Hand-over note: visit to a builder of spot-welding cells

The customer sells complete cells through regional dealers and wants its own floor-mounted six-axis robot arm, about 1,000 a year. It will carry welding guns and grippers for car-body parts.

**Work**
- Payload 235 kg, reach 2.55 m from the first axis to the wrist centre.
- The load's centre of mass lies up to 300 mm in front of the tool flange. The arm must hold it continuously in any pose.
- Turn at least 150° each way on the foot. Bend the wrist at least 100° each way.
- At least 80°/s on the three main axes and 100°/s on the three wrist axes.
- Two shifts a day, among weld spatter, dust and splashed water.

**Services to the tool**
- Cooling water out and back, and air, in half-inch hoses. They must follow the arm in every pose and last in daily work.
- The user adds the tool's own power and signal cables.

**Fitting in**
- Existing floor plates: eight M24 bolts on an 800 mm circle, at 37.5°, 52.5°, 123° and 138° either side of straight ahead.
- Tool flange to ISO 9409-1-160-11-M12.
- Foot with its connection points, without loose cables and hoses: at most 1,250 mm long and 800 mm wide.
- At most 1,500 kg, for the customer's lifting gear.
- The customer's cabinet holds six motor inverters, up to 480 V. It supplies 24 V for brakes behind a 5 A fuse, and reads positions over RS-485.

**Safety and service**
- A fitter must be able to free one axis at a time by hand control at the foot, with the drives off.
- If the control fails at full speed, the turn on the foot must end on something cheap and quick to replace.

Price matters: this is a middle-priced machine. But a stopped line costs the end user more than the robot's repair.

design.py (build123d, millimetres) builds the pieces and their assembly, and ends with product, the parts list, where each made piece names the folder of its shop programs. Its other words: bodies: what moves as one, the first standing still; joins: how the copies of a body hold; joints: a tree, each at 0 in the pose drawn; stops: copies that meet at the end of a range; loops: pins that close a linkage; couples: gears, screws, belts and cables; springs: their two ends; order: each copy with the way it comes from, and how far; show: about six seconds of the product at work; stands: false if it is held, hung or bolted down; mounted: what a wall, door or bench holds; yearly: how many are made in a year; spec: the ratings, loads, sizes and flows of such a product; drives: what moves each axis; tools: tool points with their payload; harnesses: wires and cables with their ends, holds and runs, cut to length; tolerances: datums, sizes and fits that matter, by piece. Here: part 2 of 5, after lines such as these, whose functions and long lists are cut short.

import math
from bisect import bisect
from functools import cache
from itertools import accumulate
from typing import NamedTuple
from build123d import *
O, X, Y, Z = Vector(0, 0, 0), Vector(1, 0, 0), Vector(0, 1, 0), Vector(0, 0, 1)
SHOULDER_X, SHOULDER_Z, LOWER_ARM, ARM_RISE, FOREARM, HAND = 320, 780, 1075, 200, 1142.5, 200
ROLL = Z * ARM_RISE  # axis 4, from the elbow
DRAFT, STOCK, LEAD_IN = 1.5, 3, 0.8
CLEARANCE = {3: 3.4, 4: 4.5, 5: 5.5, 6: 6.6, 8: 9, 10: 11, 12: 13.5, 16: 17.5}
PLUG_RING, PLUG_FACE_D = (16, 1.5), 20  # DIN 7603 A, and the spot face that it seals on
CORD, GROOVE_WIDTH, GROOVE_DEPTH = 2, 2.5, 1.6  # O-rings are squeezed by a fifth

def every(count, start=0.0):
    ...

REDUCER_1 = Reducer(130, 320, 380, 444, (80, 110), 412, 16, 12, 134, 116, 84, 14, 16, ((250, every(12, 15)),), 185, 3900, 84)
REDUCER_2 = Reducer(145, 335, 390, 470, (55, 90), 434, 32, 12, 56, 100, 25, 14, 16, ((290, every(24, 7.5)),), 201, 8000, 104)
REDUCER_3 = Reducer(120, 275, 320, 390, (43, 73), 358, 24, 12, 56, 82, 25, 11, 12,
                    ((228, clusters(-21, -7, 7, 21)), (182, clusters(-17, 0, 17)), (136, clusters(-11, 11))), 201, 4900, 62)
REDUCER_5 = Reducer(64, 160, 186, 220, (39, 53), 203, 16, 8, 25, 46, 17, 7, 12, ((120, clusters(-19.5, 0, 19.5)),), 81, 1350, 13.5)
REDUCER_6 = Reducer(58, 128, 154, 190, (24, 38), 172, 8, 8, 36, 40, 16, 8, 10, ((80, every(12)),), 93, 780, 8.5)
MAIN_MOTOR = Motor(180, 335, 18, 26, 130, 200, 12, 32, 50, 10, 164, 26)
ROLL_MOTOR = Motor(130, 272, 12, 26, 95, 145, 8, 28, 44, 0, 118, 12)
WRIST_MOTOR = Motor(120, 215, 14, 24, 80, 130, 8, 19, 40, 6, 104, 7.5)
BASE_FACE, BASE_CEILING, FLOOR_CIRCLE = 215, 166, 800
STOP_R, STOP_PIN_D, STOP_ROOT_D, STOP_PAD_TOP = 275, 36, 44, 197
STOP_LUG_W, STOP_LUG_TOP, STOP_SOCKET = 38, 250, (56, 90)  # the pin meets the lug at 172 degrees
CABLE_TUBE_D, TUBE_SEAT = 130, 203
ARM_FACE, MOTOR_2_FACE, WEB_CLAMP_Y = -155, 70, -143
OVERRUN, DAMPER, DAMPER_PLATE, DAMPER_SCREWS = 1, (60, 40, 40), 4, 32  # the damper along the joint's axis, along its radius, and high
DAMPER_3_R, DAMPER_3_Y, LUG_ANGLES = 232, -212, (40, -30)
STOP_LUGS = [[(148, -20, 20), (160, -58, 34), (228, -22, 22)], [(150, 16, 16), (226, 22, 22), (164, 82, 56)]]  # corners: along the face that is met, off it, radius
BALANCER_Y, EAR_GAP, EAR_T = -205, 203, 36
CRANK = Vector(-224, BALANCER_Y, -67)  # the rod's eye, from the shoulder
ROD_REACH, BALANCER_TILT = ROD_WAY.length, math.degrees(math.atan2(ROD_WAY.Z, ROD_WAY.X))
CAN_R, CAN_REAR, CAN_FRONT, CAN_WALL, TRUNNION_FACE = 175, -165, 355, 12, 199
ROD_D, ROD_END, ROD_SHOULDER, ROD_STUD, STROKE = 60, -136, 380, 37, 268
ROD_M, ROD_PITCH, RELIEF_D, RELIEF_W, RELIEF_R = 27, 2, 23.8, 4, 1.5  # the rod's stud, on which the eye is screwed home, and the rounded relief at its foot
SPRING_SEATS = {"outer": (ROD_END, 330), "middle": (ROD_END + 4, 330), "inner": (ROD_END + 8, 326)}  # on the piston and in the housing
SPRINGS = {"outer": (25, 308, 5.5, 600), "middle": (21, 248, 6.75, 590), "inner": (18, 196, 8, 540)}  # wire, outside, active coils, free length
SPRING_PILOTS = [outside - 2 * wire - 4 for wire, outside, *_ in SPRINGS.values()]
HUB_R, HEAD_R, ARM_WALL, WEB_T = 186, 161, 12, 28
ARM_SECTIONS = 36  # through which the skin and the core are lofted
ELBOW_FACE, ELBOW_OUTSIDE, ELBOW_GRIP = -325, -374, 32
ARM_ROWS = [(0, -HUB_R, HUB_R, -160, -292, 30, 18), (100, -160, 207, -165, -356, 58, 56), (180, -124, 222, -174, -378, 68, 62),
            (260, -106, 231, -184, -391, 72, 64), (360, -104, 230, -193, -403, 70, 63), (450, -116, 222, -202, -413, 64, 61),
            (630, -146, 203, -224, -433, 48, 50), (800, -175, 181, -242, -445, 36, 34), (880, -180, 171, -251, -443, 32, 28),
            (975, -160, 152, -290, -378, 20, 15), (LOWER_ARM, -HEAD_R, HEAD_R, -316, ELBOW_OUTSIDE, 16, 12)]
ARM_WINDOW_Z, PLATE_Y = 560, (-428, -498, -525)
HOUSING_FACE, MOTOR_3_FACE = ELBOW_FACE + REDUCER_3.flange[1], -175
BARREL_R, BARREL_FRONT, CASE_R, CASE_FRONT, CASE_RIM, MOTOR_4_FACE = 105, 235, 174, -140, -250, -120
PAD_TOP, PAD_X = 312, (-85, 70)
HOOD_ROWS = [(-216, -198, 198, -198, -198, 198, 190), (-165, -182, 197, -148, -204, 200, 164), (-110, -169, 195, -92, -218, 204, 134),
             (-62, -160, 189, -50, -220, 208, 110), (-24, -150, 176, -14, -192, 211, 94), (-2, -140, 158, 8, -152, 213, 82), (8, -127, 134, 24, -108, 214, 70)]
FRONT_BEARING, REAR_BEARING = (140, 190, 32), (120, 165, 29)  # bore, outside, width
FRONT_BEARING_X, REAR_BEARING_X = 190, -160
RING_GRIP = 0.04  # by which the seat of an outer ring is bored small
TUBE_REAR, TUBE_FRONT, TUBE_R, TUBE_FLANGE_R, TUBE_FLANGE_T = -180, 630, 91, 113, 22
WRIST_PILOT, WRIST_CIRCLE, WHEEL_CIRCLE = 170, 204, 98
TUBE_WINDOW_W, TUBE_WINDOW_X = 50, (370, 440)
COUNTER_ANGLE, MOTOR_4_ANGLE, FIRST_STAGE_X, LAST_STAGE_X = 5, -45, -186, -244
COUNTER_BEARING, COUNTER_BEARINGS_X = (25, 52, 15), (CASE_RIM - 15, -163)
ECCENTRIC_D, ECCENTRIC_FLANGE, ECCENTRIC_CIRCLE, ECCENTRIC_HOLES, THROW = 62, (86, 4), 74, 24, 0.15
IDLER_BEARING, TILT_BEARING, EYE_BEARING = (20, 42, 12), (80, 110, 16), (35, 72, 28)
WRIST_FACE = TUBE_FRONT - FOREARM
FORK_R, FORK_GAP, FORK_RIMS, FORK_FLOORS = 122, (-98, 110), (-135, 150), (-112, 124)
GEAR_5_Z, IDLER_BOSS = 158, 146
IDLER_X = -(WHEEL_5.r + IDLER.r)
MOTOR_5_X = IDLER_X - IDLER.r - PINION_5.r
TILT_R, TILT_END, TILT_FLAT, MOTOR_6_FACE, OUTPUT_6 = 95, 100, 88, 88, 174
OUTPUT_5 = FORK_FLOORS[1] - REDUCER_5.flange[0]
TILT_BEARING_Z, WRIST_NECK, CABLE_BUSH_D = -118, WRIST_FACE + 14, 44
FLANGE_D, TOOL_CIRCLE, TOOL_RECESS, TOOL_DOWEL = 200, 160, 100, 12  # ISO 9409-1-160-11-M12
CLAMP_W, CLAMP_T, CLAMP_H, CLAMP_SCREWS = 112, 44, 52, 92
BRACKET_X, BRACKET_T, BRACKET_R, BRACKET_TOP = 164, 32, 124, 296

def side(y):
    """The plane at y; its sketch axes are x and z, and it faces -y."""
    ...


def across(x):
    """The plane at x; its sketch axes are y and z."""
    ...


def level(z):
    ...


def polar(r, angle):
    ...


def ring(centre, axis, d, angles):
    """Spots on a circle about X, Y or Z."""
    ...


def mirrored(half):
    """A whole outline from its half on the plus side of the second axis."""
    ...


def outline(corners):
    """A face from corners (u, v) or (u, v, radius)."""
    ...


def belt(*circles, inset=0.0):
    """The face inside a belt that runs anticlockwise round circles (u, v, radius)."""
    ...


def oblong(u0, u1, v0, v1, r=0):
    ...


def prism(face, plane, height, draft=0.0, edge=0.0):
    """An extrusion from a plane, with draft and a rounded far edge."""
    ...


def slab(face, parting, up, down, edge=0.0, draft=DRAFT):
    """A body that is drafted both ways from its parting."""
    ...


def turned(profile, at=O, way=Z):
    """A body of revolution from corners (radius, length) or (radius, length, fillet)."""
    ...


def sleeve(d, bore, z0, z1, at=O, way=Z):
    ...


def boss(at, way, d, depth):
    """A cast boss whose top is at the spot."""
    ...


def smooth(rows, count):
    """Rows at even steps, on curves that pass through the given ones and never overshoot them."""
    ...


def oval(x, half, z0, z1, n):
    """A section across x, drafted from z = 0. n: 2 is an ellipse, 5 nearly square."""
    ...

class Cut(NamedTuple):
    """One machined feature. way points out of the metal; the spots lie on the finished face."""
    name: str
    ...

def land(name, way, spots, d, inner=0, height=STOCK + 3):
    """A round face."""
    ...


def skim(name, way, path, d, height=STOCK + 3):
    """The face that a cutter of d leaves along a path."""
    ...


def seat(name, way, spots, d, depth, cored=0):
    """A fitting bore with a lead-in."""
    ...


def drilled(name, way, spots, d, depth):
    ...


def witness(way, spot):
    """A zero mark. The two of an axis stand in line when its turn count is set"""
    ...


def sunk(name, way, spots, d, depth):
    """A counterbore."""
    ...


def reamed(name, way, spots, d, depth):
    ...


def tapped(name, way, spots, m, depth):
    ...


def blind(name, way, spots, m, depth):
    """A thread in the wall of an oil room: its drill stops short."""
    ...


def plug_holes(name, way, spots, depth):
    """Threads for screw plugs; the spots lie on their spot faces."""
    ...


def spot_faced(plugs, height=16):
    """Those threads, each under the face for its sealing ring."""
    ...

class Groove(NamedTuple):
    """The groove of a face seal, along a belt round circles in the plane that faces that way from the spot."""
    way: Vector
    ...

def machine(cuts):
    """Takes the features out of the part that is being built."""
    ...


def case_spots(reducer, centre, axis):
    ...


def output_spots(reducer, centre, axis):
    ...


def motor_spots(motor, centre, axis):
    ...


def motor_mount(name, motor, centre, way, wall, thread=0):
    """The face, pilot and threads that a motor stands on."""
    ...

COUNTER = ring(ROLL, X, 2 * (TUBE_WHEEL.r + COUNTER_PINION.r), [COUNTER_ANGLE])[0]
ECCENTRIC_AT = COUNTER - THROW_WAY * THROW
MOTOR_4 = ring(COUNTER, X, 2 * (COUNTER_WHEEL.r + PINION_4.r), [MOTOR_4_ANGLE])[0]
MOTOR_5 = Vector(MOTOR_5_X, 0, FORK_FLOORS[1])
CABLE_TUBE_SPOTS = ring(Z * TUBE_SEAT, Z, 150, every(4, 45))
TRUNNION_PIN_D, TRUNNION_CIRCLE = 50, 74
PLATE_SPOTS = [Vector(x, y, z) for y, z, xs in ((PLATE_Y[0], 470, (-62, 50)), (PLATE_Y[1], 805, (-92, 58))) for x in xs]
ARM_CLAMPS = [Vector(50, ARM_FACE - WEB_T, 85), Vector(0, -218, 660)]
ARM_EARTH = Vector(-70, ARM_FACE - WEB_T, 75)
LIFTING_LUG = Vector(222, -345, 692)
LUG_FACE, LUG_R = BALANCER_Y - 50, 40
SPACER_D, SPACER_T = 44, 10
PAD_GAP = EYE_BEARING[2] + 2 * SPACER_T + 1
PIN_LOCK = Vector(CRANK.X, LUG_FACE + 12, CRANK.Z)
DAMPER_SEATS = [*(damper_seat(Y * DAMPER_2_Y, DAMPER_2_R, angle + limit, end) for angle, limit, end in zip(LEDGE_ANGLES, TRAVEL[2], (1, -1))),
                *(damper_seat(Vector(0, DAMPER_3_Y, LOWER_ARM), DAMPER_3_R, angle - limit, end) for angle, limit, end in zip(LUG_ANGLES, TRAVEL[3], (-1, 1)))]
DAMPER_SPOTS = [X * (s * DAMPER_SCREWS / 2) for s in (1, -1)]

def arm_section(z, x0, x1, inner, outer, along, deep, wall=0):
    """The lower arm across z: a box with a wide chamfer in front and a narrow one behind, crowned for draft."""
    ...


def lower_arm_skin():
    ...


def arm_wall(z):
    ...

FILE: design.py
@cache
def lower_arm_room():
    """The hollow, the open pocket at the shoulder and the cable window."""
    rows = [row for row in smooth(ARM_ROWS, ARM_SECTIONS) if 60 < row[0] < 935]
    with BuildPart() as part:
        add(Solid.make_loft([arm_section(*row, wall=arm_wall(row[0])) for row in rows]))
        add(sleeve(380, 0, ARM_FACE - WEB_T - STOCK, -100, O, Y), mode=Mode.SUBTRACT)
        add(turned([(0, ELBOW_FACE - 9), (228, ELBOW_FACE - 9, 20), (236, -200), (0, -200)], Z * LOWER_ARM, Y), mode=Mode.SUBTRACT)
        add(turned([(0, ARM_FACE - WEB_T - 6), (86, ARM_FACE - WEB_T - 6), (80, ARM_FACE - WEB_T + 5), (0, ARM_FACE - WEB_T + 5)], O, Y))
        # The pocket's slanted edge clears the key that tightens the screws
        with BuildSketch(side(ARM_FACE - WEB_T - STOCK)) as pocket:
            add(belt((0, 0, 168), (46, 130, 149)))
            add(outline([(-250, 240), (300, 85), (300, 400), (-250, 400)]), mode=Mode.SUBTRACT)
            fillet(pocket.edges().filter_by(GeomType.LINE).sort_by(SortBy.LENGTH)[-1].vertices(), 14)
        extrude(amount=240)
        add(prism(oblong(-48, 48, ARM_WINDOW_Z - 130, ARM_WINDOW_Z + 70, 44), side(-165), 110))
    return part.part


# The holes by which the arm is held for machining get blanking plugs
ARM_PLUGS = [plug_holes("elbow plugs", -Y, [Vector(0, ELBOW_OUTSIDE + 5, LOWER_ARM + z) for z in (0, 80)], 53),
             plug_holes("shoulder plugs", -Y, [Vector(x, ARM_FACE - WEB_T + 7, -30) for x in (-52, 52)], 20)]
LOWER_ARM_CUTS = [
    land("shoulder face", Y, [Y * (ARM_FACE + 2)], 362, 160),
    seat("reducer 2 pilot", Y, [Y * (ARM_FACE + 2)], REDUCER_2.carrier_d, 2, 160),
    land("elbow face", Y, [Vector(0, ELBOW_FACE + 2, LOWER_ARM)], 340, 88),
    seat("reducer 3 pilot", Y, [Vector(0, ELBOW_FACE + 2, LOWER_ARM)], REDUCER_3.carrier_d, 2, 88),
    land("clamp seat", Y, ARM_CLAMPS[1:], 32),
    land("pocket floor", -Y, [Y * (ARM_FACE - WEB_T)], 318, 160),
    land("plate bosses", -Y, PLATE_SPOTS[:2], 38),
    land("plate bosses", -Y, PLATE_SPOTS[2:], 38),
    land("fork face", -Y, [Vector(CRANK.X, LUG_FACE, CRANK.Z)], 56),
    seat("eye pin", -Y, [Vector(CRANK.X, LUG_FACE, CRANK.Z)], EYE_BEARING[0], 100),
    land("fork pads", -Y, [CRANK + Y * (PAD_GAP / 2)], SPACER_D + 6, EYE_BEARING[0], PAD_GAP),
    drilled("reducer 2 screws", Y, output_spots(REDUCER_2, Y * ARM_FACE, Y), CLEARANCE[16], WEB_T + 2),
    drilled("reducer 3 screws", Y, output_spots(REDUCER_3, Vector(0, ELBOW_FACE, LOWER_ARM), Y), CLEARANCE[12], ELBOW_GRIP + 2),
    land("reducer 3 heads", -Y, output_spots(REDUCER_3, Vector(0, ELBOW_FACE - ELBOW_GRIP, LOWER_ARM), Y), 20, 0, 34),
    *[tapped("damper screws", plane.z_dir, [plane.from_local_coords(spot) for spot in DAMPER_SPOTS], 6, 14) for plane in DAMPER_SEATS],
    tapped("lifting eye", X, [LIFTING_LUG], 16, 30),
    witness(Y, Vector(0, ARM_ROWS[4][3], ARM_ROWS[4][0])),
    witness(X, Vector(HEAD_R - 0.5, ELBOW_FACE - 6, LOWER_ARM)),
    tapped("plate screws", -Y, PLATE_SPOTS, 8, 18),
    tapped("pin lock", -X, [PIN_LOCK - X * LUG_R], 8, 26),
    tapped("cable clamp and earth stud", -Y, [ARM_CLAMPS[0], ARM_EARTH], 8, 14),
    tapped("cable clamp", Y, ARM_CLAMPS[1:], 8, 14),
    *spot_faced(ARM_PLUGS)]


def make_lower_arm():
    with BuildPart() as part:
        add(lower_arm_skin())
        add(lower_arm_room(), mode=Mode.SUBTRACT)
        machine(LOWER_ARM_CUTS)
    return part.part


# ---------------------------------------------------------------- arm housing and its cover, from the elbow
RAIL_SPOTS = [Vector(x, y, PAD_TOP) for x in PAD_X for y in (-22, 22)]
HOUSING_CLAMP = ring(Y * -170, Y, 384, [215])[0]
HOUSING_EYE = ROLL + Vector(160, 0, BARREL_R + 22)
COVER_T, COVER_NOSE = 12, CASE_RIM - 40
COVER_CLAMP = ROLL + Vector(CASE_RIM - 25, 20, -112)
GEAR_CASE = [(0, ARM_RISE, CASE_R), (MOTOR_4.Y, MOTOR_4.Z, 84), (COUNTER.Y, COUNTER.Z, 116)]
COVER_GROOVE = Groove(X, X * CASE_RIM, GEAR_CASE, 17.75)


def gear_case(inset=0.0):
    """The gear case of axis 4, seen along x."""
    return belt(*GEAR_CASE, inset=inset)


def rim_spots(face, plane, count, start=0.0):
    return [(plane * face).outer_wire().position_at((k + start) / count) for k in range(count)]


def eccentric_spots(x):
    return ring(ECCENTRIC_AT + X * x, X, ECCENTRIC_CIRCLE, every(3, COUNTER_ANGLE + 90))


def eccentric_seat(way, x):
    """For a sleeve whose flange ends flush with x."""
    d, t = ECCENTRIC_FLANGE
    return [sunk("sleeve flange", way, [ECCENTRIC_AT + X * x], d + 1, t),
            seat("sleeve", way, [ECCENTRIC_AT + X * x - way * t], ECCENTRIC_D, COUNTER_BEARING[2] - t),
            sunk("countershaft relief", way, [COUNTER + X * x - way * COUNTER_BEARING[2]], 42, 2),
            tapped("sleeve screws", way, eccentric_spots(x - way.X * t), 4, 8)]


COVER_SPOTS = rim_spots(gear_case(10.5), across(CASE_RIM), 12)
COVER_DOWELS = rim_spots(gear_case(10.5), across(CASE_RIM), 2, 0.25)


@cache
def arm_housing_skin():
    with BuildPart() as part:
        # A hood carries the elbow's cup, and motor 3 lies under it
        loft([side(y) * outline([(x0, z0, r), (x1, z1, r), (x1, top, r), (x0, top, r)]) for y, x0, x1, z0, z1, top, r in HOOD_ROWS])
        # An ear above and a wedge below meet the dampers of axis 3; each runs out into the hood
        for angle, lug in zip(LUG_ANGLES, STOP_LUGS):
            full, sunken = (belt(*[(share * r, share * off, share * size) for r, off, size in lug]).rotate(Axis.Z, angle) for share in (1, 0.74))
            add(prism(full, side(DAMPER_3_Y + DAMPER[0] / 3), 5 * DAMPER[0] / 6, 0, 12))
            loft([side(DAMPER_3_Y + DAMPER[0] / 3) * full, side(-80) * sunken])
        add(prism(oblong(-118, 118, -300, 98, 26), side(MOTOR_3_FACE + STOCK), -300), mode=Mode.SUBTRACT)
        add(turned([(0, HOUSING_FACE - STOCK), (203, HOUSING_FACE - STOCK), (205, -205, 10), (150, -190), (0, -190)], O, Y))
        add(prism(belt((HOUSING_CLAMP.X, HOUSING_CLAMP.Z, 17), (*polar(172, 215), 26)), side(HOUSING_CLAMP.Y + STOCK), 46, 0, 4))
        add(turned([(0, -150), (122, -150), (122, CASE_FRONT + 2), (BARREL_R, CASE_FRONT + 16, 20), (BARREL_R, 160, 40), (113, 184, 20), (113, BARREL_FRONT + STOCK, 4),
                    (0, BARREL_FRONT + STOCK)], ROLL, X))
        add(prism(gear_case(), across(CASE_RIM - STOCK), CASE_FRONT - CASE_RIM + STOCK, DRAFT, 14))
        add(prism(oblong(MOTOR_4.Y - 66, MOTOR_4.Y + 66, MOTOR_4.Z - 66, MOTOR_4.Z + 66, 30), across(-165), 165 + MOTOR_4_FACE + STOCK))
        add(boss(COUNTER + X * (CASE_FRONT + 6), X, 76, 14))
        add(boss(HOUSING_EYE, Z, 34, 30))
        add(prism(oblong(CASE_RIM + 26, CASE_FRONT - 16, -32, 32, 8), level(ARM_RISE + CASE_R - 10), 18, 3, 3))  # pad on top of the gear case
        add(prism(oblong(CASE_RIM + 4, CASE_FRONT - 16, MOTOR_4.Z - 34, MOTOR_4.Z + 34, 6), side(MOTOR_4.Y + 85), 14))  # the pad that it is machined on
        add([prism(oblong(x - 18, x + 18, -42, 42, 10), level(PAD_TOP + STOCK), -35) for x in PAD_X])
    return part.part


@cache
def arm_housing_rooms():
    """The oil rooms of axes 3 and 4"""
    with BuildPart() as barrel:
        add(prism(gear_case(21), across(CASE_RIM - 40), CASE_FRONT - 13 - CASE_RIM + 40, 0, 8))
        add(boss(ROLL + X * (REAR_BEARING_X - STOCK), -X, 196, 20), mode=Mode.SUBTRACT)
        add(boss(COUNTER + X * (COUNTER_BEARINGS_X[1] - STOCK), -X, 98, 20), mode=Mode.SUBTRACT)
        add(turned([(0, -200), (76, -200), (76, -118), (BARREL_R - 13, -100, 10), (BARREL_R - 13, 165, 10), (88, 176), (88, 280), (0, 280)], ROLL, X))
        add(sleeve(ROLL_MOTOR.pilot - 2 * STOCK, 0, MOTOR_4_FACE - 20, MOTOR_4_FACE + 30, MOTOR_4, X))
        add(sleeve(56, 0, -170, MOTOR_4_FACE, MOTOR_4, X))
        add(prism(oblong(-85, 100, 116, 172, 24), side(-20), 135))
    with BuildPart() as elbow:
        add(turned([(0, -290), (157, -290), (157, -205), (148, -205), (147, -191, 5), (62, -191), (62, -140), (0, -140)], O, Y))
        for root, end in (((131, 172, -44, 72), (131, 166, -75, 110)), ((-172, -131, -44, 66), (-152, -131, 0, 66))):
            loft([side(-209) * oblong(*root, 9), side(-105 if end[0] < 0 else -60) * oblong(*end, 9)])
    return [barrel.part, elbow.part]


HOUSING_PLUGS = [plug_holes("oil plugs 3", Y, [Vector(x, MOTOR_3_FACE + 1, -118) for x in (-45, 45)], 22),
                 plug_holes("oil plugs 4", X, [Vector(CASE_FRONT - 1.5, y, z) for y, z in ((72, 325), (130, 275), (118, 112))], 17)]
ARM_HOUSING_CUTS = [
    land("reducer 3 face", -Y, [Y * HOUSING_FACE], 414, 310),
    seat("reducer 3 pilot", -Y, [Y * HOUSING_FACE], REDUCER_3.body_d, 46, 314),
    *motor_mount("motor 3", MAIN_MOTOR, Y * MOTOR_3_FACE, Y, 17),
    land("clamp seat", Y, [HOUSING_CLAMP], 24, 0, 24),
    *[skim("rail pad", -Y, [Vector(x + dx, 45, PAD_TOP + 10) for dx in (-20, 20)], 20, 90) for x in PAD_X],
    land("cover face", -X, [ROLL + Vector(CASE_RIM, 70, -15)], 510),
    land("rear bearing face", -X, [ROLL + X * REAR_BEARING_X], 204, 150),
    seat("rear bearing", -X, [ROLL + X * REAR_BEARING_X], REAR_BEARING[1] - RING_GRIP, REAR_BEARING[2], 152),
    land("countershaft boss", -X, [COUNTER + X * COUNTER_BEARINGS_X[1]], 104),
    *eccentric_seat(-X, COUNTER_BEARINGS_X[1]),
    land("barrel face", X, [ROLL + X * BARREL_FRONT], 240, 170),
    seat("front bearing", X, [ROLL + X * BARREL_FRONT], FRONT_BEARING[1] - RING_GRIP, BARREL_FRONT - FRONT_BEARING_X, 176),
    *motor_mount("motor 4", ROLL_MOTOR, MOTOR_4 + X * MOTOR_4_FACE, X, 10),
    tapped("reducer 3 screws", -Y, case_spots(REDUCER_3, Y * HOUSING_FACE, Y), 12, 23),
    tapped("cover screws", -X, COVER_SPOTS, 8, 16),
    reamed("cover dowels", -X, COVER_DOWELS, 8, 12),
    tapped("rail screws", Z, RAIL_SPOTS, 8, 14),
    tapped("cable clamp", Y, [HOUSING_CLAMP], 8, 14),
    blind("lifting eye", Z, [HOUSING_EYE], 12, 24),
    witness(X, Vector(203, HOUSING_FACE + 6, 0)),
    witness(-Y, ROLL + Vector(BARREL_FRONT - 6, -113, 0)),
    *spot_faced(HOUSING_PLUGS)]


def make_arm_housing():
    with BuildPart() as part:
        add(arm_housing_skin())
        add(arm_housing_rooms(), mode=Mode.SUBTRACT)
        machine(ARM_HOUSING_CUTS)
    return part.part


@cache
def gear_cover_skin():
    with BuildPart() as part:
        add(prism(gear_case(), across(CASE_RIM + 2), -COVER_T - 3, 3, 3))
        add(prism(gear_case(21), across(CASE_RIM - 5), -21, 12, 8))
        add(turned([(0, 10), (92, 10), (66, CASE_RIM - COVER_NOSE, 10), (0, CASE_RIM - COVER_NOSE)], ROLL + X * CASE_RIM, -X))
    return part.part


@cache
def gear_cover_room():
    with BuildPart() as part:
        add(prism(gear_case(24), across(CASE_RIM + 2), -15, 20, 4))
        add(boss(COUNTER + X * (CASE_RIM + 2), X, 98, 20), mode=Mode.SUBTRACT)
        add(boss(Vector(CASE_RIM - 2, COVER_CLAMP.Y, COVER_CLAMP.Z), X, 24, 16), mode=Mode.SUBTRACT)
        add(turned([(0, 0), (43, 0), (41, CASE_RIM - COVER_NOSE), (0, CASE_RIM - COVER_NOSE)], ROLL + X * CASE_RIM, -X))
    return part.part


GEAR_COVER_CUTS = [
    land("joint face", X, [ROLL + Vector(CASE_RIM, 70, -15)], 510),
    *eccentric_seat(X, CASE_RIM),
    seat("rear seal", X, [ROLL + X * (CASE_RIM - 13)], 100, 12, 82),
    COVER_GROOVE,
    drilled("screws", X, COVER_SPOTS, CLEARANCE[8], COVER_T + 3),
    reamed("dowels", X, COVER_DOWELS, 8, COVER_T + 3),
    land("screw seats", -X, [spot - X * COVER_T for spot in COVER_SPOTS], 15),
    land("clamp seat", -X, [COVER_CLAMP], 20),
    tapped("cable clamp", -X, [COVER_CLAMP], 8, 14)]


def make_gear_cover():
    with BuildPart() as part:
        add(gear_cover_skin())
        add(gear_cover_room(), mode=Mode.SUBTRACT)
        machine(GEAR_COVER_CUTS)
    return part.part


# ---------------------------------------------------------------- wrist housing and its covers, from the wrist centre
# x, half width, bottom, top, fullness
WRIST_ROWS = [(WRIST_FACE - STOCK, 115, -114, 114, 2), (-470, 116, -116, 118, 2.1), (-410, 118, -124, 130, 2.7), (-350, 117, -129, 141, 3.6),
              (-300, 111, -129, 143, 4.4), (MOTOR_5_X, 101, -129, 143, 4.6)]
WRIST_CLAMPS = [Vector(x, y, FORK_FLOORS[0] + 1) for x, y in ((-150, 0), (-270, -20), (-270, 20))]  # the leads of motor 6, and their two plugs
MOTOR_PLATE_D, MOTOR_PLATE_T = 178, 19
MOTOR_PLATE_SPOTS = ring(O, Z, 154, (72, 108, 252, 288))
WINDOW_Y, IDLER_PILOT = 78, 12
GEAR_CHEEK = [(0, 0, FORK_R), (MOTOR_5_X, 0, 108)]
# The oil room of axis 5 is sealed under its lid, under the motor plate and on the reducer's output
LID_GROOVE = Groove(-Z, Z * FORK_RIMS[1], GEAR_CHEEK, 6.5)
PLATE_GROOVE = Groove(-Z, O, [(36, -36, 27), (36, 36, 27), (-36, 36, 27), (-75, 19, 5), (-75, -19, 5), (-36, -36, 27)], -3.5)
OUTPUT_CORD_R, OUTPUT_DOWEL, DIAMOND_HALF = 73, Y * 62, 11.75


def gear_cheek(inset=0.0):
    return belt(*GEAR_CHEEK, inset=inset)


def cable_cheek(inset=0.0):
    return belt((0, 0, FORK_R - inset), (-250, 48, 64 - inset), (-385, 0, 62 - inset), (-250, -48, 64 - inset))


# The gear lid's screws stand in lugs on the cheek's outline
LID_LUG_D = 20
GEAR_LID_SPOTS = [Vector(x, s * y, FORK_RIMS[1]) for x, y in ((108, 57), (32, 118), (-75, 119), (-185, 113), (-285, 105), (-356, 43)) for s in (1, -1)]
CABLE_LID_SPOTS = [Vector(x, s * y, FORK_RIMS[0]) for x, y in ((98, 56), (-10, 112), (-250, 102), (-412, 45)) for s in (1, -1)]


def motor_way(notch):
    """The opening that a wrist motor passes, with its sockets on the first axis."""
    return outline(mirrored([(notch, 24, 5), (63, 24), (63, 63, 27), (-63, 63, 27)]))


@cache
def wrist_housing_skin():
    with BuildPart() as part:
        add(Solid.make_loft([oval(*row) for row in smooth(WRIST_ROWS, 12)]))
        add(prism(outline(mirrored([(-160, 99, 84), (-290, 99)])), level(FORK_GAP[0] - 5), FORK_GAP[1] - FORK_GAP[0] + 10))
        add(prism(gear_cheek(), level(FORK_GAP[1] + 10), -10, DRAFT, 7))
        add(prism(gear_cheek(), level(FORK_GAP[1] + 10), FORK_RIMS[1] + STOCK - FORK_GAP[1] - 10, DRAFT))
        add(prism(cable_cheek(), level(FORK_GAP[0] - 10), 10, DRAFT, 7))
        add(prism(cable_cheek(), level(FORK_GAP[0] - 10), FORK_RIMS[0] - STOCK - FORK_GAP[0] + 10, DRAFT))
        add([prism(oblong(FORK_R - 14, FORK_R + 0.5, -38, 38, 3), level(z), 26) for z in (FORK_RIMS[0] + 3, FORK_RIMS[1] - 29)])  # calibration pads
        add([turned([(0, -27), (LID_LUG_D / 2 + 1, -27, 4), (LID_LUG_D / 2, STOCK), (0, STOCK)], spot) for spot in GEAR_LID_SPOTS])
        add(prism(oblong(-442, -392, -30, 30, 8), level(114), 25, 4, 3))  # pad on the neck
        # Gear pocket and cable pocket
        add(prism(gear_cheek(15), level(FORK_RIMS[1] + 5), FORK_FLOORS[1] - FORK_RIMS[1] - 2, 2, 2), mode=Mode.SUBTRACT)
        add(prism(cable_cheek(17), level(FORK_RIMS[0] - 5), FORK_FLOORS[0] - FORK_RIMS[0] + 5, 3, 4), mode=Mode.SUBTRACT)
        add(boss(Vector(IDLER_X, 0, IDLER_BOSS + STOCK), Z, 40, 26))
        add(boss(Z * (TILT_BEARING_Z - STOCK), -Z, 134, 12))
        add(boss(Z * (FORK_GAP[1] - 6), -Z, 224, 8))
    return part.part


@cache
def wrist_housing_room():
    """The bay of motor 5, with its two windows and the cable's ways."""
    rows = [(x, half - 11, z0 + 22, min(z1 - 13, 111), n) for x, half, z0, z1, n in smooth(WRIST_ROWS, 9)[1:]]
    with BuildPart() as part:
        add(Solid.make_loft([oval(*row) for row in rows]))
        add(prism(outline(mirrored([(-170, 88, 70), (-300, 88, 20)])), level(FORK_GAP[0]), FORK_GAP[1] - FORK_GAP[0] - 2))
        add([boss(spot + Vector(MOTOR_5_X, 0, 102), -Z, 18, 12) for spot in MOTOR_PLATE_SPOTS], mode=Mode.SUBTRACT)
        add([boss(X * (WRIST_NECK + 16), X, 66, 16), *(boss(Vector(spot.X, spot.Y, FORK_GAP[0] - 1), Z, 24, 12) for spot in WRIST_CLAMPS[1:])], mode=Mode.SUBTRACT)
        add(sleeve(CABLE_BUSH_D - 2 * STOCK, 0, WRIST_FACE - 40, -460, O, X))
        add(prism(motor_way(80), Plane(origin=(MOTOR_5_X, 0, 80), x_dir=-X, z_dir=Z), 80))
        add(prism(oblong(-422, -335, -34, 34, 30), level(-80), -65))
        add([prism(oblong(s * WINDOW_Y - 25, s * WINDOW_Y + 25, -28, 46, 8), across(-240), 100) for s in (1, -1)])
    return part.part


WRIST_PLUGS = [plug_holes("oil plugs", -Z, [Vector(-128, y, FORK_GAP[1] + 2) for y in (-66, 66)], 19)]
WRIST_HOUSING_CUTS = [
    *spot_faced(WRIST_PLUGS),
    drilled("key holes for the plugs", -Z, [Vector(s.X, s.Y, FORK_FLOORS[0]) for s in WRIST_PLUGS[0].spots], PLUG_FACE_D + 1, 16),
    drilled("vents", -X, [Vector(WRIST_FACE + 14, y, z) for y in (-60, 60) for z in (-16, 16)], 6.8, 40),
    *[skim("gear cheek rim", Z, [Vector(x, y, FORK_RIMS[1]) for x in (-410, 170)], 80) for y in (-105, -35, 35, 105)],
    land("reducer 5 face", Z, [Z * FORK_FLOORS[1]], REDUCER_5.flange_d + 2, 176, FORK_RIMS[1] - FORK_FLOORS[1] + 1),
    seat("reducer 5 pilot", Z, [Z * FORK_FLOORS[1]], REDUCER_5.body_d, 21, REDUCER_5.body_d - 2 * STOCK),
    seat("motor plate", Z, [MOTOR_5 + Z * STOCK], MOTOR_PLATE_D, STOCK, 120),
    land("idler boss", Z, [Vector(IDLER_X, 0, IDLER_BOSS)], 46),
    seat("idler stud", Z, [Vector(IDLER_X, 0, IDLER_BOSS)], IDLER_BEARING[0], IDLER_PILOT),
    *[skim("cable cheek rim", -Z, [Vector(x, y, FORK_RIMS[0]) for x in (-455, 165)], 80) for y in (-105, -35, 35, 105)],
    land("bearing boss", -Z, [Z * TILT_BEARING_Z], 140, 90),
    seat("support bearing", -Z, [Z * TILT_BEARING_Z], TILT_BEARING[1] - RING_GRIP, TILT_BEARING[2] + 0.5, 100),
    land("clamp seats", -Z, WRIST_CLAMPS, 20),
    land("tube face", -X, [X * WRIST_FACE], 240, 150),
    seat("tube pilot", -X, [X * WRIST_FACE], WRIST_PILOT, 5, 150),
    seat("cable bush", -X, [X * WRIST_NECK], CABLE_BUSH_D, 17, CABLE_BUSH_D - 2 * STOCK),
    blind("reducer 5 screws", Z, case_spots(REDUCER_5, Z * FORK_FLOORS[1], Z), 8, 13),
    blind("idler screw", Z, [Vector(IDLER_X, 0, IDLER_BOSS - IDLER_PILOT)], 8, 15),
    blind("motor plate screws", Z, [MOTOR_5 + spot for spot in MOTOR_PLATE_SPOTS], 8, 13),
    tapped("gear lid screws", Z, GEAR_LID_SPOTS, 6, 12),
    tapped("cable lid screws", -Z, CABLE_LID_SPOTS, 6, 12),
    tapped("cable clamps", -Z, WRIST_CLAMPS, 8, 17),
    witness(X, Vector(FORK_R + 0.5, 0, FORK_FLOORS[0])),
    tapped("tube screws", -X, ring(X * WRIST_FACE, X, WRIST_CIRCLE, every(12, 15)), 12, 21),
    reamed("tube dowel", -X, ring(X * WRIST_FACE, X, WRIST_CIRCLE, [0]), 8, 12)]


def wrist_cores():
    """The cored openings of both cheeks, and the relief in the flange."""
    return [sleeve(REDUCER_5.body_d - 2 * STOCK, 0, FORK_GAP[1] - 10, 160), sleeve(100, 0, -150, FORK_GAP[0] + 10), sleeve(150, 0, WRIST_FACE - 30, WRIST_NECK, O, X)]


def make_wrist_housing():
    with BuildPart() as part:
        add(wrist_housing_skin())
        add(wrist_housing_room(), mode=Mode.SUBTRACT)
        add(wrist_cores(), mode=Mode.SUBTRACT)
        machine(WRIST_HOUSING_CUTS)
    return part.part


LID_SEAT = 6


@cache
def gear_lid_skin():
    with BuildPart() as part:
        add(prism(gear_cheek(0.8), level(FORK_RIMS[1] - 2), 14, 3, 3))
        add(prism(gear_cheek(11), level(FORK_RIMS[1] + 2), 28, 8, 8))
        add([boss(spot + Z * (LID_SEAT + 2), Z, LID_LUG_D - 2, LID_SEAT + 4) for spot in GEAR_LID_SPOTS])
        add([boss(Vector(x, y, FORK_RIMS[1] + 32), Z, d, 6) for x, y, d in ((0, 0, 150), (-235, 52, 42))])
    return part.part


def gear_lid_room():
    return prism(gear_cheek(18), level(FORK_RIMS[1] - 2), 27, 6, 5)


@cache
def cable_lid_skin():
    with BuildPart() as dome:
        add(prism(cable_cheek(11), level(FORK_RIMS[0] - 2), -37, 8))
        add(prism(outline([(-460, -149), (-60, -174), (200, -174), (200, -200), (-460, -200)]), side(150), 300), mode=Mode.SUBTRACT)
        fillet([e for e in dome.edges() if e.bounding_box().max.Z < -145 and not (e.geom_type == GeomType.LINE and abs(e.center().Y) < 1)], 9)
    with BuildPart() as part:
        add(prism(cable_cheek(0.8), level(FORK_RIMS[0] + 2), -10, 3, 3))
        add(dome.part)
        add(boss(Z * (FORK_RIMS[0] - 41), -Z, 116, 5))
    return part.part


@cache
def cable_lid_room():
    with BuildPart() as part:
        add(prism(cable_cheek(18), level(FORK_RIMS[0] + 2), -36, 8))
        add(prism(outline([(-460, -144), (-60, -169), (200, -169), (200, -200), (-460, -200)]), side(150), 300), mode=Mode.SUBTRACT)
    return part.part


def lid_cuts(way, spots, x0):
    """way: out of the wrist."""
    rim = spots[0].Z
    return [*[skim("joint face", -way, [Vector(x, y, rim) for x in (x0, 165)], 80) for y in (-105, -35, 35, 105)],
            drilled("screws", -way, spots, CLEARANCE[6], 14),
            land("screw seats", way, [spot + way * LID_SEAT for spot in spots], 12, 0, 34)]


GEAR_LID_CUTS, CABLE_LID_CUTS = [*lid_cuts(Z, GEAR_LID_SPOTS, -410), LID_GROOVE], lid_cuts(-Z, CABLE_LID_SPOTS, -455)


def make_gear_lid():
    with BuildPart() as part:
        add(gear_lid_skin())
        add(gear_lid_room(), mode=Mode.SUBTRACT)
        machine(GEAR_LID_CUTS)
    return part.part


def make_cable_lid():
    with BuildPart() as part:
        add(cable_lid_skin())
        add(cable_lid_room(), mode=Mode.SUBTRACT)
        machine(CABLE_LID_CUTS)
    return part.part


# ---------------------------------------------------------------- tilt housing, from the wrist centre
JOURNAL_SPOTS = ring(O, Z, 66, (62, 118, 242, 298))
CAP_CIRCLE, CAP_ANGLES, ADAPTER_PILOT = 172, (25, 155, 205, 335), 158


@cache
def tilt_housing_skin():
    with BuildPart() as part:
        add(turned([(0, -TILT_END - STOCK), (TILT_R - 2, -TILT_END - STOCK), (TILT_R - 2, 60, 30), (TILT_R, 72, 30), (TILT_R, TILT_END + STOCK), (0, TILT_END + STOCK)], O, X))
        add(turned([(0, 0), (89, 0), (85, OUTPUT_5 + 2 + STOCK, 2), (0, OUTPUT_5 + 2 + STOCK)]))
        add(prism(oblong(-TILT_END + 4, 58, -60, 60, 24), level(0), -TILT_FLAT - STOCK, 3, 8))
        add(slab(oblong(-TILT_END + 6, 10, -TILT_R - 1, TILT_R + 1, 8), level(0), 42, 42, 5))  # ribs along the cap's screws
    return part.part


@cache
def tilt_housing_room():
    return prism(motor_way(80), Plane(origin=(-TILT_END - 40, 0, 0), x_dir=-Z, z_dir=X), 2 * TILT_END + 80)


TILT_HOUSING_CUTS = [
    land("adapter face", X, [X * TILT_END], 200, 120),
    seat("adapter pilot", X, [X * TILT_END], ADAPTER_PILOT, TILT_END - MOTOR_6_FACE + 1, 126),
    tapped("reducer 6 screws", X, case_spots(REDUCER_6, X * TILT_END, X), 8, 17),
    land("cap face", -X, [X * -TILT_END], 200, 120),
    tapped("cap screws", -X, ring(X * -TILT_END, X, CAP_CIRCLE, CAP_ANGLES), 6, 12),
    land("drive side", Z, [Z * (OUTPUT_5 + 2)], REDUCER_5.body_d + 4, 0, 9),
    seat("reducer 5 pilot", Z, [Z * (OUTPUT_5 + 2)], REDUCER_5.carrier_d, 2),
    Groove(Z, Z * OUTPUT_5, [(0, 0, OUTPUT_CORD_R)]),
    blind("reducer 5 screws", Z, output_spots(REDUCER_5, Z * OUTPUT_5, Z), REDUCER_5.out_m, 15),
    reamed("reducer 5 dowel", Z, [OUTPUT_DOWEL + Z * OUTPUT_5], 8, 12),
    land("journal side", -Z, [Z * -TILT_FLAT], 104, 0, 8),
    seat("journal pilot", -Z, [Z * -TILT_FLAT], TILT_BEARING[0], 2),
    sunk("cable way", -Z, [Z * (2 - TILT_FLAT)], 44, 10),
    tapped("journal screws", -Z, [spot + Z * (2 - TILT_FLAT) for spot in JOURNAL_SPOTS], 6, 13)]


def make_tilt_housing():
    with BuildPart() as part:
        add(tilt_housing_skin())
        add(tilt_housing_room(), mode=Mode.SUBTRACT)
        machine(TILT_HOUSING_CUTS)
    return part.part


# ---------------------------------------------------------------- balancer housing: x along the rod, from the trunnions
END_CIRCLE, GUIDE_CIRCLE, GUIDE_PILOT, CAN_EYE_X, CAN_RIM_R = 356, 190, 94, 125, 192


@cache
def balancer_housing_skin():
    with BuildPart() as part:
        add(turned([(0, CAN_REAR - STOCK), (CAN_RIM_R, CAN_REAR - STOCK, 2), (CAN_RIM_R, -112, 8), (CAN_R, -100, 10), (CAN_R, CAN_FRONT - 12, 22), (132, CAN_FRONT - 8, 5),
                    (124, CAN_FRONT + STOCK, 3), (0, CAN_FRONT + STOCK)], O, X))
        add([boss(way * (TRUNNION_FACE + STOCK), way, 100, 36) for way in (Y, -Y)])
        add(slab(belt((CAN_EYE_X, CAN_R - 6, 24), (CAN_EYE_X - 1, CAN_R - 10, 26)), side(0), 12, 12, 4))  # lifting boss
        add(slab(oblong(150, 215, -CAN_R - 3, 8 - CAN_R, 4), level(0), 8, 40))  # pad for the warning plate
    return part.part


@cache
def balancer_housing_room():
    """In front, a cone centres the outer spring, a step the middle one and a ring rib the inner one."""
    front, step, cone, edge, rib = SPRING_SEATS["outer"][1], SPRING_SEATS["inner"][1], SPRINGS["outer"][1] / 2 + 3, *(d / 2 for d in SPRING_PILOTS[1:])
    return turned([(0, CAN_REAR - 70), (CAN_R - CAN_WALL, CAN_REAR - 66), (CAN_R - CAN_WALL, front - 22), (cone, front, 2), (edge, front), (edge - 1, step),
                   (rib, step), (rib - 2, step - 10, 3), (rib - 11, step - 10, 3), (rib - 13, front), (GUIDE_PILOT / 2 - STOCK, front),
                   (GUIDE_PILOT / 2 - STOCK, CAN_FRONT + 60), (0, CAN_FRONT + 62)], O, X)


BALANCER_PLUGS = [plug_holes("grease plugs", X, ring(X * (CAN_FRONT - 11.5), X, 286, (90, 270)), 19)]

BALANCER_HOUSING_CUTS = [
    land("rear face", -X, [X * CAN_REAR], 392, 320),
    tapped("end plate screws", -X, ring(X * CAN_REAR, X, END_CIRCLE, every(8, 22.5)), 12, 26),
    land("front face", X, [X * CAN_FRONT], 258, 84),
    seat("guide pilot", X, [X * CAN_FRONT], GUIDE_PILOT, 26, GUIDE_PILOT - 2 * STOCK),
    tapped("guide screws", X, ring(X * CAN_FRONT, X, GUIDE_CIRCLE, every(8, 22.5)), 8, 15),
    blind("lifting eye", Z, [Vector(CAN_EYE_X, 0, CAN_R + 18)], 12, 22),
    *spot_faced(BALANCER_PLUGS),
    *[cut for way in (Y, -Y) for cut in (land("trunnion face", way, [way * TRUNNION_FACE], 108),
                                         seat("trunnion bearing", way, [way * TRUNNION_FACE], EYE_BEARING[1] - RING_GRIP, EYE_BEARING[2]),
                                         sunk("trunnion relief", way, [way * (TRUNNION_FACE - EYE_BEARING[2])], 60, 1.5))]]


def make_balancer_housing():
    with BuildPart() as part:
        add(balancer_housing_skin())
        add(balancer_housing_room(), mode=Mode.SUBTRACT)
        machine(BALANCER_HOUSING_CUTS)
    return part.part


# ---------------------------------------------------------------- small castings
EYE_WIDTH = 44


@cache
def rod_eye_skin():
    """z along the pin, x along the rod."""
    with BuildPart() as part:
        add(slab(belt((0, 0, 45), (-22, 0, 32)), level(0), EYE_WIDTH / 2 + 2, EYE_WIDTH / 2 + 2, 3))
        add(turned([(0, ROD_SHOULDER - ROD_REACH - 3), (26, ROD_SHOULDER - ROD_REACH - 2), (21, -42), (0, -42)], O, X))
    return part.part


def rod_eye_room():
    return sleeve(EYE_BEARING[1] - 8, 0, -50, 50)


ROD_THREAD = Cut("rod", "tap", -X, [X * (ROD_SHOULDER - ROD_REACH)], ROD_M, ROD_STUD + 1, 2 * ROD_PITCH, ROD_PITCH)  # its drill stops short of the bearing's seat
ROD_LOCK = ROD_THREAD.spots[0] + X * 20
ROD_EYE_CUTS = [land("side", Z, [Z * (EYE_WIDTH / 2)], 116), seat("bearing", Z, [Z * (EYE_WIDTH / 2)], EYE_BEARING[1] - RING_GRIP, (EYE_WIDTH + EYE_BEARING[2]) / 2, 64),
                land("side", -Z, [Z * (-EYE_WIDTH / 2)], 116), land("shoulder", -X, ROD_THREAD.spots, 60), ROD_THREAD, tapped("rod lock", Z, [ROD_LOCK + Z * 24], 8, 18)]


def make_rod_eye():
    with BuildPart() as part:
        add(rod_eye_skin())
        add(rod_eye_room(), mode=Mode.SUBTRACT)
        machine(ROD_EYE_CUTS)
    return part.part


# The bracket's collar grips the case of reducer 6, and the tool flange turns inside its ring. So its arm stays parallel to axis 5,
# clear of the wrist in every pose, and the hose isn't wound by axis 6
PINCH_R, SLIT, RING_GAP = 113, 2, 2
COLLAR_END = OUTPUT_6 - REDUCER_6.flange[1] - BRACKET_X - BRACKET_T / 2


@cache
def flange_bracket_skin():
    """A slit ring round the tool flange, with an arm along y for the hose's end. z = 0 is its middle."""
    half = BRACKET_T / 2
    head = [(BRACKET_TOP + STOCK, 57, 3), (BRACKET_TOP - 24, 57, 4), (BRACKET_TOP - 30, 34, 12)]
    roots = {1: [(180, 40, 160), (40, 114, 10)], -1: [(94, 46, 10)]}  # arm and ring are narrower behind, where the wrist's cheeks pass
    core = REDUCER_6.flange_d / 2 - STOCK - 1
    with BuildPart() as collar:
        add(turned([(0, COLLAR_END), (105, COLLAR_END, 2), (110, 0), (0, 0)]))
        add(prism(oblong(-54, 54, -130, -60), level(0), -50, -DRAFT), mode=Mode.SUBTRACT)  # open where the lower cheek passes
    with BuildPart() as part:
        add(turned([(0, -half), (BRACKET_R - 13, -half, 5), (BRACKET_R, 0), (BRACKET_R - 1, half, 5), (0, half)]))
        for s, root in roots.items():
            add(prism(outline([(v, u, r) for u, v, r in mirrored(head + root)]), level(0), s * (half - 1), 3, 2))
        add([prism(belt((0, 250, 14), (0, 152, 20)), level(s * half), -s * 11, 10, 3) for s in (1, -1)], mode=Mode.SUBTRACT)
        add(collar.part)
        add(turned([(0, -50), (core + 1.5, -50), (core, 0), (core + 4, 20), (0, 20)]), mode=Mode.SUBTRACT)
    return part.part


FLANGE_BRACKET_CUTS = [
    seat("room for the flange", Z, [Z * (BRACKET_T / 2)], FLANGE_D + 2 * RING_GAP, BRACKET_T + RING_GAP, REDUCER_6.flange_d - 8),
    seat("collar bore", Z, [Z * (-BRACKET_T / 2 - RING_GAP)], REDUCER_6.flange_d, -COLLAR_END - BRACKET_T / 2 - RING_GAP + 0.5, REDUCER_6.flange_d - 8),
    skim("clamp seat", Z, [Vector(x, BRACKET_TOP + 10, -BRACKET_T / 2) for x in (-72, 72)], 20, BRACKET_T),
    tapped("clamp screws", Y, [Vector(s * CLAMP_SCREWS / 2, BRACKET_TOP, 0) for s in (1, -1)], 8, 18),
    skim("pinch screw head", X, [Vector(20, -y, 0) for y in (PINCH_R, BRACKET_R + 12)], 16, 54),
    drilled("pinch screw", X, [Vector(20, -PINCH_R, 0)], CLEARANCE[8], 20),
    tapped("pinch thread", X, [Vector(-SLIT / 2, -PINCH_R, 0)], 8, 22)]


def make_flange_bracket():
    with BuildPart() as part:
        add(flange_bracket_skin())
        machine(FLANGE_BRACKET_CUTS)
        with Locations((0, -PINCH_R)):
            Box(SLIT, 40, BRACKET_T + 2, mode=Mode.SUBTRACT)
    return part.part


# ---------------------------------------------------------------- turned pieces, each about its own z
class Turning(NamedTuple):
    """Corners (radius, z) of the outside and of the inside, both with z rising; thread: (d, from, to) and groove: (d, middle) on the outside."""
    outside: list
    inside: list = []
    cuts: list = []
    thread: tuple = ()
    groove: tuple = ()


def steps(z, *lengths, edge=0.5):
    """Corners of a row of (diameter, length) from z, with each outer edge broken. A negative edge is for a bore."""
    out = []
    for k, (d, length) in enumerate(lengths):
        sharp = [d > 0 and (not 0 <= n < len(lengths) or (d - lengths[n][0]) / edge > 2.5) for n in (k - 1, k + 1)]
        out += [(d / 2 - edge, z), (d / 2, z + abs(edge))] if sharp[0] else [(d / 2, z)]
        z += length
        out += [(d / 2, z - abs(edge)), (d / 2 - edge, z)] if sharp[1] else [(d / 2, z)]
    return out


def bore(z, *lengths):
    return steps(z, *lengths, edge=-0.5)


def blank(piece):
    inside = piece.inside or [(0, piece.outside[0][1]), (0, piece.outside[-1][1])]
    return turned(piece.outside + inside[::-1])


def lathe_piece(piece):
    with BuildPart() as part:
        add(blank(piece))
        if piece.groove:
            d, z = piece.groove
            add(sleeve(d + 10, d, z - GROOVE_WIDTH / 2, z + GROOVE_WIDTH / 2), mode=Mode.SUBTRACT)
        machine(piece.cuts)
    return part.part


# The cable tube keeps the oil of reducer 1 in: an O-ring in the carrier's bore below, the centre seal above, whose lip a 15 degree cone leads on
TUBE_CORD_Z, TUBE_FOOT, TUBE_TOP = BASE_FACE + 17, TUBE_SEAT - 38, 409
CABLE_TUBE = Turning([*steps(TUBE_FOOT, (CABLE_TUBE_D - 0.2, TUBE_SEAT - TUBE_FOOT), (166, 5), (REDUCER_1.bore - 0.3, 40), (CABLE_TUBE_D + 0.04, 1))[:-2],
                      (CABLE_TUBE_D / 2 + 0.02, TUBE_TOP - 10), (CABLE_TUBE_D / 2 - 2.7, TUBE_TOP)], steps(TUBE_FOOT, (118, TUBE_TOP - TUBE_FOOT), edge=-1.5),
                     [drilled("screws", -Z, CABLE_TUBE_SPOTS, CLEARANCE[6], 6)], groove=(REDUCER_1.bore - 2 * GROOVE_DEPTH, TUBE_CORD_Z))
# The stop pin stands in a bored socket, and its thread only keeps it there. A crash at full speed, reach and load brings 6.3 kJ, the rotor's share included:
# the pin's root, which yields at 9.2 kN m, then bends 40 degrees of the 60 that it may, and the pin is replaced. Its 150 kN press the socket with 260 MPa
STOP_THREAD = (16, STOP_SOCKET[1] + 4, STOP_SOCKET[1] + 20)
STOP_PIN = Turning([(STOP_PIN_D / 2 - 3, -98), (STOP_PIN_D / 2, -95), (STOP_ROOT_D / 2, -10), (24, -6), (28, -4), (33, -4), (33, 0), (STOP_SOCKET[0] / 2 - 0.03, 0),
                    (STOP_SOCKET[0] / 2 - 0.03, STOP_SOCKET[1] - 1), (STOP_SOCKET[0] / 2 - 1, STOP_SOCKET[1]), (6.5, STOP_SOCKET[1]), (6.5, STOP_THREAD[1]),
                    (8, STOP_THREAD[1]), (8, STOP_THREAD[2] - 1.5), (6.5, STOP_THREAD[2])],
                   [], [drilled("tommy bar", X, [Vector(STOP_PIN_D / 2 + 1, 0, -86)], 8, STOP_PIN_D + 4)], STOP_THREAD)
# Trunnions and eye turn in the same sealed bearing, greased for life; the pins slide into the inner rings
PIN_D, LOCK_SEAT = EYE_BEARING[0] - 0.02, 3
PIN_SHOULDER, PIN_JOURNAL = EAR_GAP + EAR_T - TRUNNION_FACE - 0.2, EYE_BEARING[2] - 0.3
TRUNNION_PIN = Turning(steps(-PIN_SHOULDER - PIN_JOURNAL, (PIN_D, PIN_JOURNAL), (SPACER_D, 2.8), (TRUNNION_PIN_D - 0.02, PIN_SHOULDER - 2.8), (92, 8)), [],
                       [drilled("screws", Z, ring(Z * 8, Z, TRUNNION_CIRCLE, every(4, 45)), CLEARANCE[8], 9)])
EYE_PIN = Turning(steps(-5, (46, 5), (PIN_D, 99), edge=1), [],
                  [tapped("puller", -Z, [Z * -5], 10, 18), drilled("lock seat", -X, [Vector(-PIN_D / 2, 0, PIN_LOCK.Y - LUG_FACE)], 8.2, LOCK_SEAT)])

# Inside the balancer
PISTON_SPOTS = ring(O, Z, 38, every(4, 45))
PISTON = Turning([(120, ROD_END - 25), (146, ROD_END - 12), (146, ROD_END - 1), (145, ROD_END), *steps(ROD_END - 1, (300, 1), *zip(SPRING_PILOTS, (4, 4, 22)))[4:]],
                 bore(ROD_END - 25, (0, 25), (ROD_D, 20), (100, 10)), [drilled("rod screws", -Z, [s + Z * (ROD_END - 25) for s in PISTON_SPOTS], CLEARANCE[10], 26)])
ROD_PLAY = 0.16  # of which pressing the bushes in takes 0.08, and the chrome 0.02
RELIEF_END, ROD_TIP = ROD_SHOULDER + RELIEF_W, ROD_SHOULDER + ROD_STUD
PULL_ROD = Turning([*steps(ROD_END, (ROD_D - ROD_PLAY, ROD_SHOULDER - ROD_END), edge=1), (RELIEF_D / 2, ROD_SHOULDER), (RELIEF_D / 2, RELIEF_END), (ROD_M / 2, RELIEF_END),
                    (ROD_M / 2, ROD_TIP - 1.5), (ROD_M / 2 - 1.5, ROD_TIP)], [],
                   [tapped("piston screws", -Z, [s + Z * ROD_END for s in PISTON_SPOTS], 10, 18)], (ROD_M, RELIEF_END, ROD_TIP))
GUIDE_END, GUIDE_NOSE, WIPER_T = ROD_END + 20 + STROKE, CAN_FRONT + 22, 7
GUIDE_SLEEVE = Turning([(42, GUIDE_END), (43, GUIDE_END + 1), (44, CAN_FRONT - 36), (GUIDE_PILOT / 2 - 0.02, CAN_FRONT - 24), (GUIDE_PILOT / 2 - 0.02, CAN_FRONT),
                        (107, CAN_FRONT), (108, CAN_FRONT + 1), (108, CAN_FRONT + 11), (106, CAN_FRONT + 13), (78, CAN_FRONT + 13), (70, GUIDE_NOSE)],
                       bore(GUIDE_END, (70, 40), (66, GUIDE_NOSE - GUIDE_END - 80 - WIPER_T), (70, 40 + WIPER_T)),
                       [drilled("screws", Z, ring(Z * (CAN_FRONT + 13), Z, GUIDE_CIRCLE, every(8, 22.5)), CLEARANCE[8], 14)])
END_CAP_SPOTS = ring(O, Z, 140, every(4, 45))
END_CAP = Turning([(79, 0), (80, 1), (80, 5), (79, 6), (62, 6), (48, 18)], [(55, 0), (44, 13), (0, 13), (0, 18)],
                  [drilled("screws", -Z, END_CAP_SPOTS, CLEARANCE[6], 7)])

# The arm tube, along x from the elbow
LINER_D, LINER_WALL, LINER_SEAT = 68, 4, 67.8  # a plastic tube, pressed into the wheel, lines it for the cables to twist in
TUBE_SHOULDER, TUBE_NECK = FRONT_BEARING_X + FRONT_BEARING[2], TUBE_FRONT - TUBE_FLANGE_T
ARM_TUBE = Turning([(59, TUBE_REAR), (60.03, TUBE_REAR + 1), (60.03, REAR_BEARING_X + 34), (64, REAR_BEARING_X + 44), (64, FRONT_BEARING_X - 14),
                    (70.03, FRONT_BEARING_X - 2), (70.03, TUBE_SHOULDER), (78, TUBE_SHOULDER), (80, TUBE_SHOULDER + 2), (80, BARREL_FRONT + 3),
                    (98, BARREL_FRONT + 3), (100, BARREL_FRONT + 5), (100, BARREL_FRONT + 10), (TUBE_R, BARREL_FRONT + 32), (TUBE_R, TUBE_NECK),
                    *steps(TUBE_NECK, (2 * TUBE_FLANGE_R, TUBE_FLANGE_T), (WRIST_PILOT - 0.12, 4), edge=1)],
                   [(36, TUBE_REAR), (36, -135), (51, -110), (51, 172), (57, 190), (57, 228), (78, 256), (78, TUBE_FRONT - 14), (LINER_D / 2 + 1, TUBE_FRONT - 4),
                    (LINER_D / 2 + 1, TUBE_FRONT + 4)],
                   [drilled("wrist screws", Z, ring(Z * TUBE_FRONT, Z, WRIST_CIRCLE, every(12, 15)), CLEARANCE[12], TUBE_FLANGE_T + 1),
                    reamed("wrist dowel", Z, ring(Z * TUBE_FRONT, Z, WRIST_CIRCLE, [0]), 8, 12),
                    tapped("wheel screws", -Z, ring(Z * TUBE_REAR, Z, WHEEL_CIRCLE, every(12, 15)), 10, 20),
                    skim("window", Y, [Vector(0, TUBE_R - 19, x) for x in TUBE_WINDOW_X], TUBE_WINDOW_W, 20),
                    witness(-Y, Vector(0, -100, BARREL_FRONT + 7.5))])

# Wrist
IDLER_TOP, IDLER_SCREW_Z = GEAR_5_Z + IDLER_BEARING[2], 161
IDLER_FOOT = IDLER_BOSS - IDLER_PILOT + 1
IDLER_STUD = Turning(steps(IDLER_FOOT, (IDLER_BEARING[0] - 0.02, IDLER_TOP - IDLER_FOOT), (25, 3.5)), [],
                     [sunk("head", Z, [Z * (IDLER_TOP + 3.5)], 14, IDLER_TOP + 3.5 - IDLER_SCREW_Z), drilled("screw", Z, [Z * IDLER_SCREW_Z], CLEARANCE[8], 27)])
MOTOR_PLATE = Turning(steps(0, (MOTOR_PLATE_D - 0.12, MOTOR_PLATE_T)), bore(0, (WRIST_MOTOR.pilot, MOTOR_PLATE_T)),
                      [PLATE_GROOVE, drilled("screws", -Z, MOTOR_PLATE_SPOTS, CLEARANCE[8], MOTOR_PLATE_T + 1),
                       blind("motor screws", -Z, motor_spots(WRIST_MOTOR, O, Z), 8, 13)])
JOURNAL_CLAMP = Vector(0, 33, TILT_BEARING_Z - 4)
JOURNAL = Turning(steps(TILT_BEARING_Z - 4, (88, 4), (TILT_BEARING[0] + 0.03, 2 - TILT_FLAT - TILT_BEARING_Z)),
                  [(25, TILT_BEARING_Z - 4), (22, TILT_BEARING_Z + 2), (22, 1 - TILT_FLAT), (23, 2 - TILT_FLAT)],
                  [sunk("heads", -Z, [s + Z * (TILT_BEARING_Z - 4) for s in JOURNAL_SPOTS], 11, 7),
                   drilled("screws", -Z, [s + Z * (TILT_BEARING_Z + 3) for s in JOURNAL_SPOTS], CLEARANCE[6], 30),
                   tapped("cable clamp", -Z, [JOURNAL_CLAMP], 8, 13)])
ADAPTER_FACE = OUTPUT_6 - REDUCER_6.flange[1]
ADAPTER_PLUGS = [plug_holes("oil plug", way, [way * (TILT_R - 5) + Z * (TILT_END + 13)], 25) for way in (X, -X)]
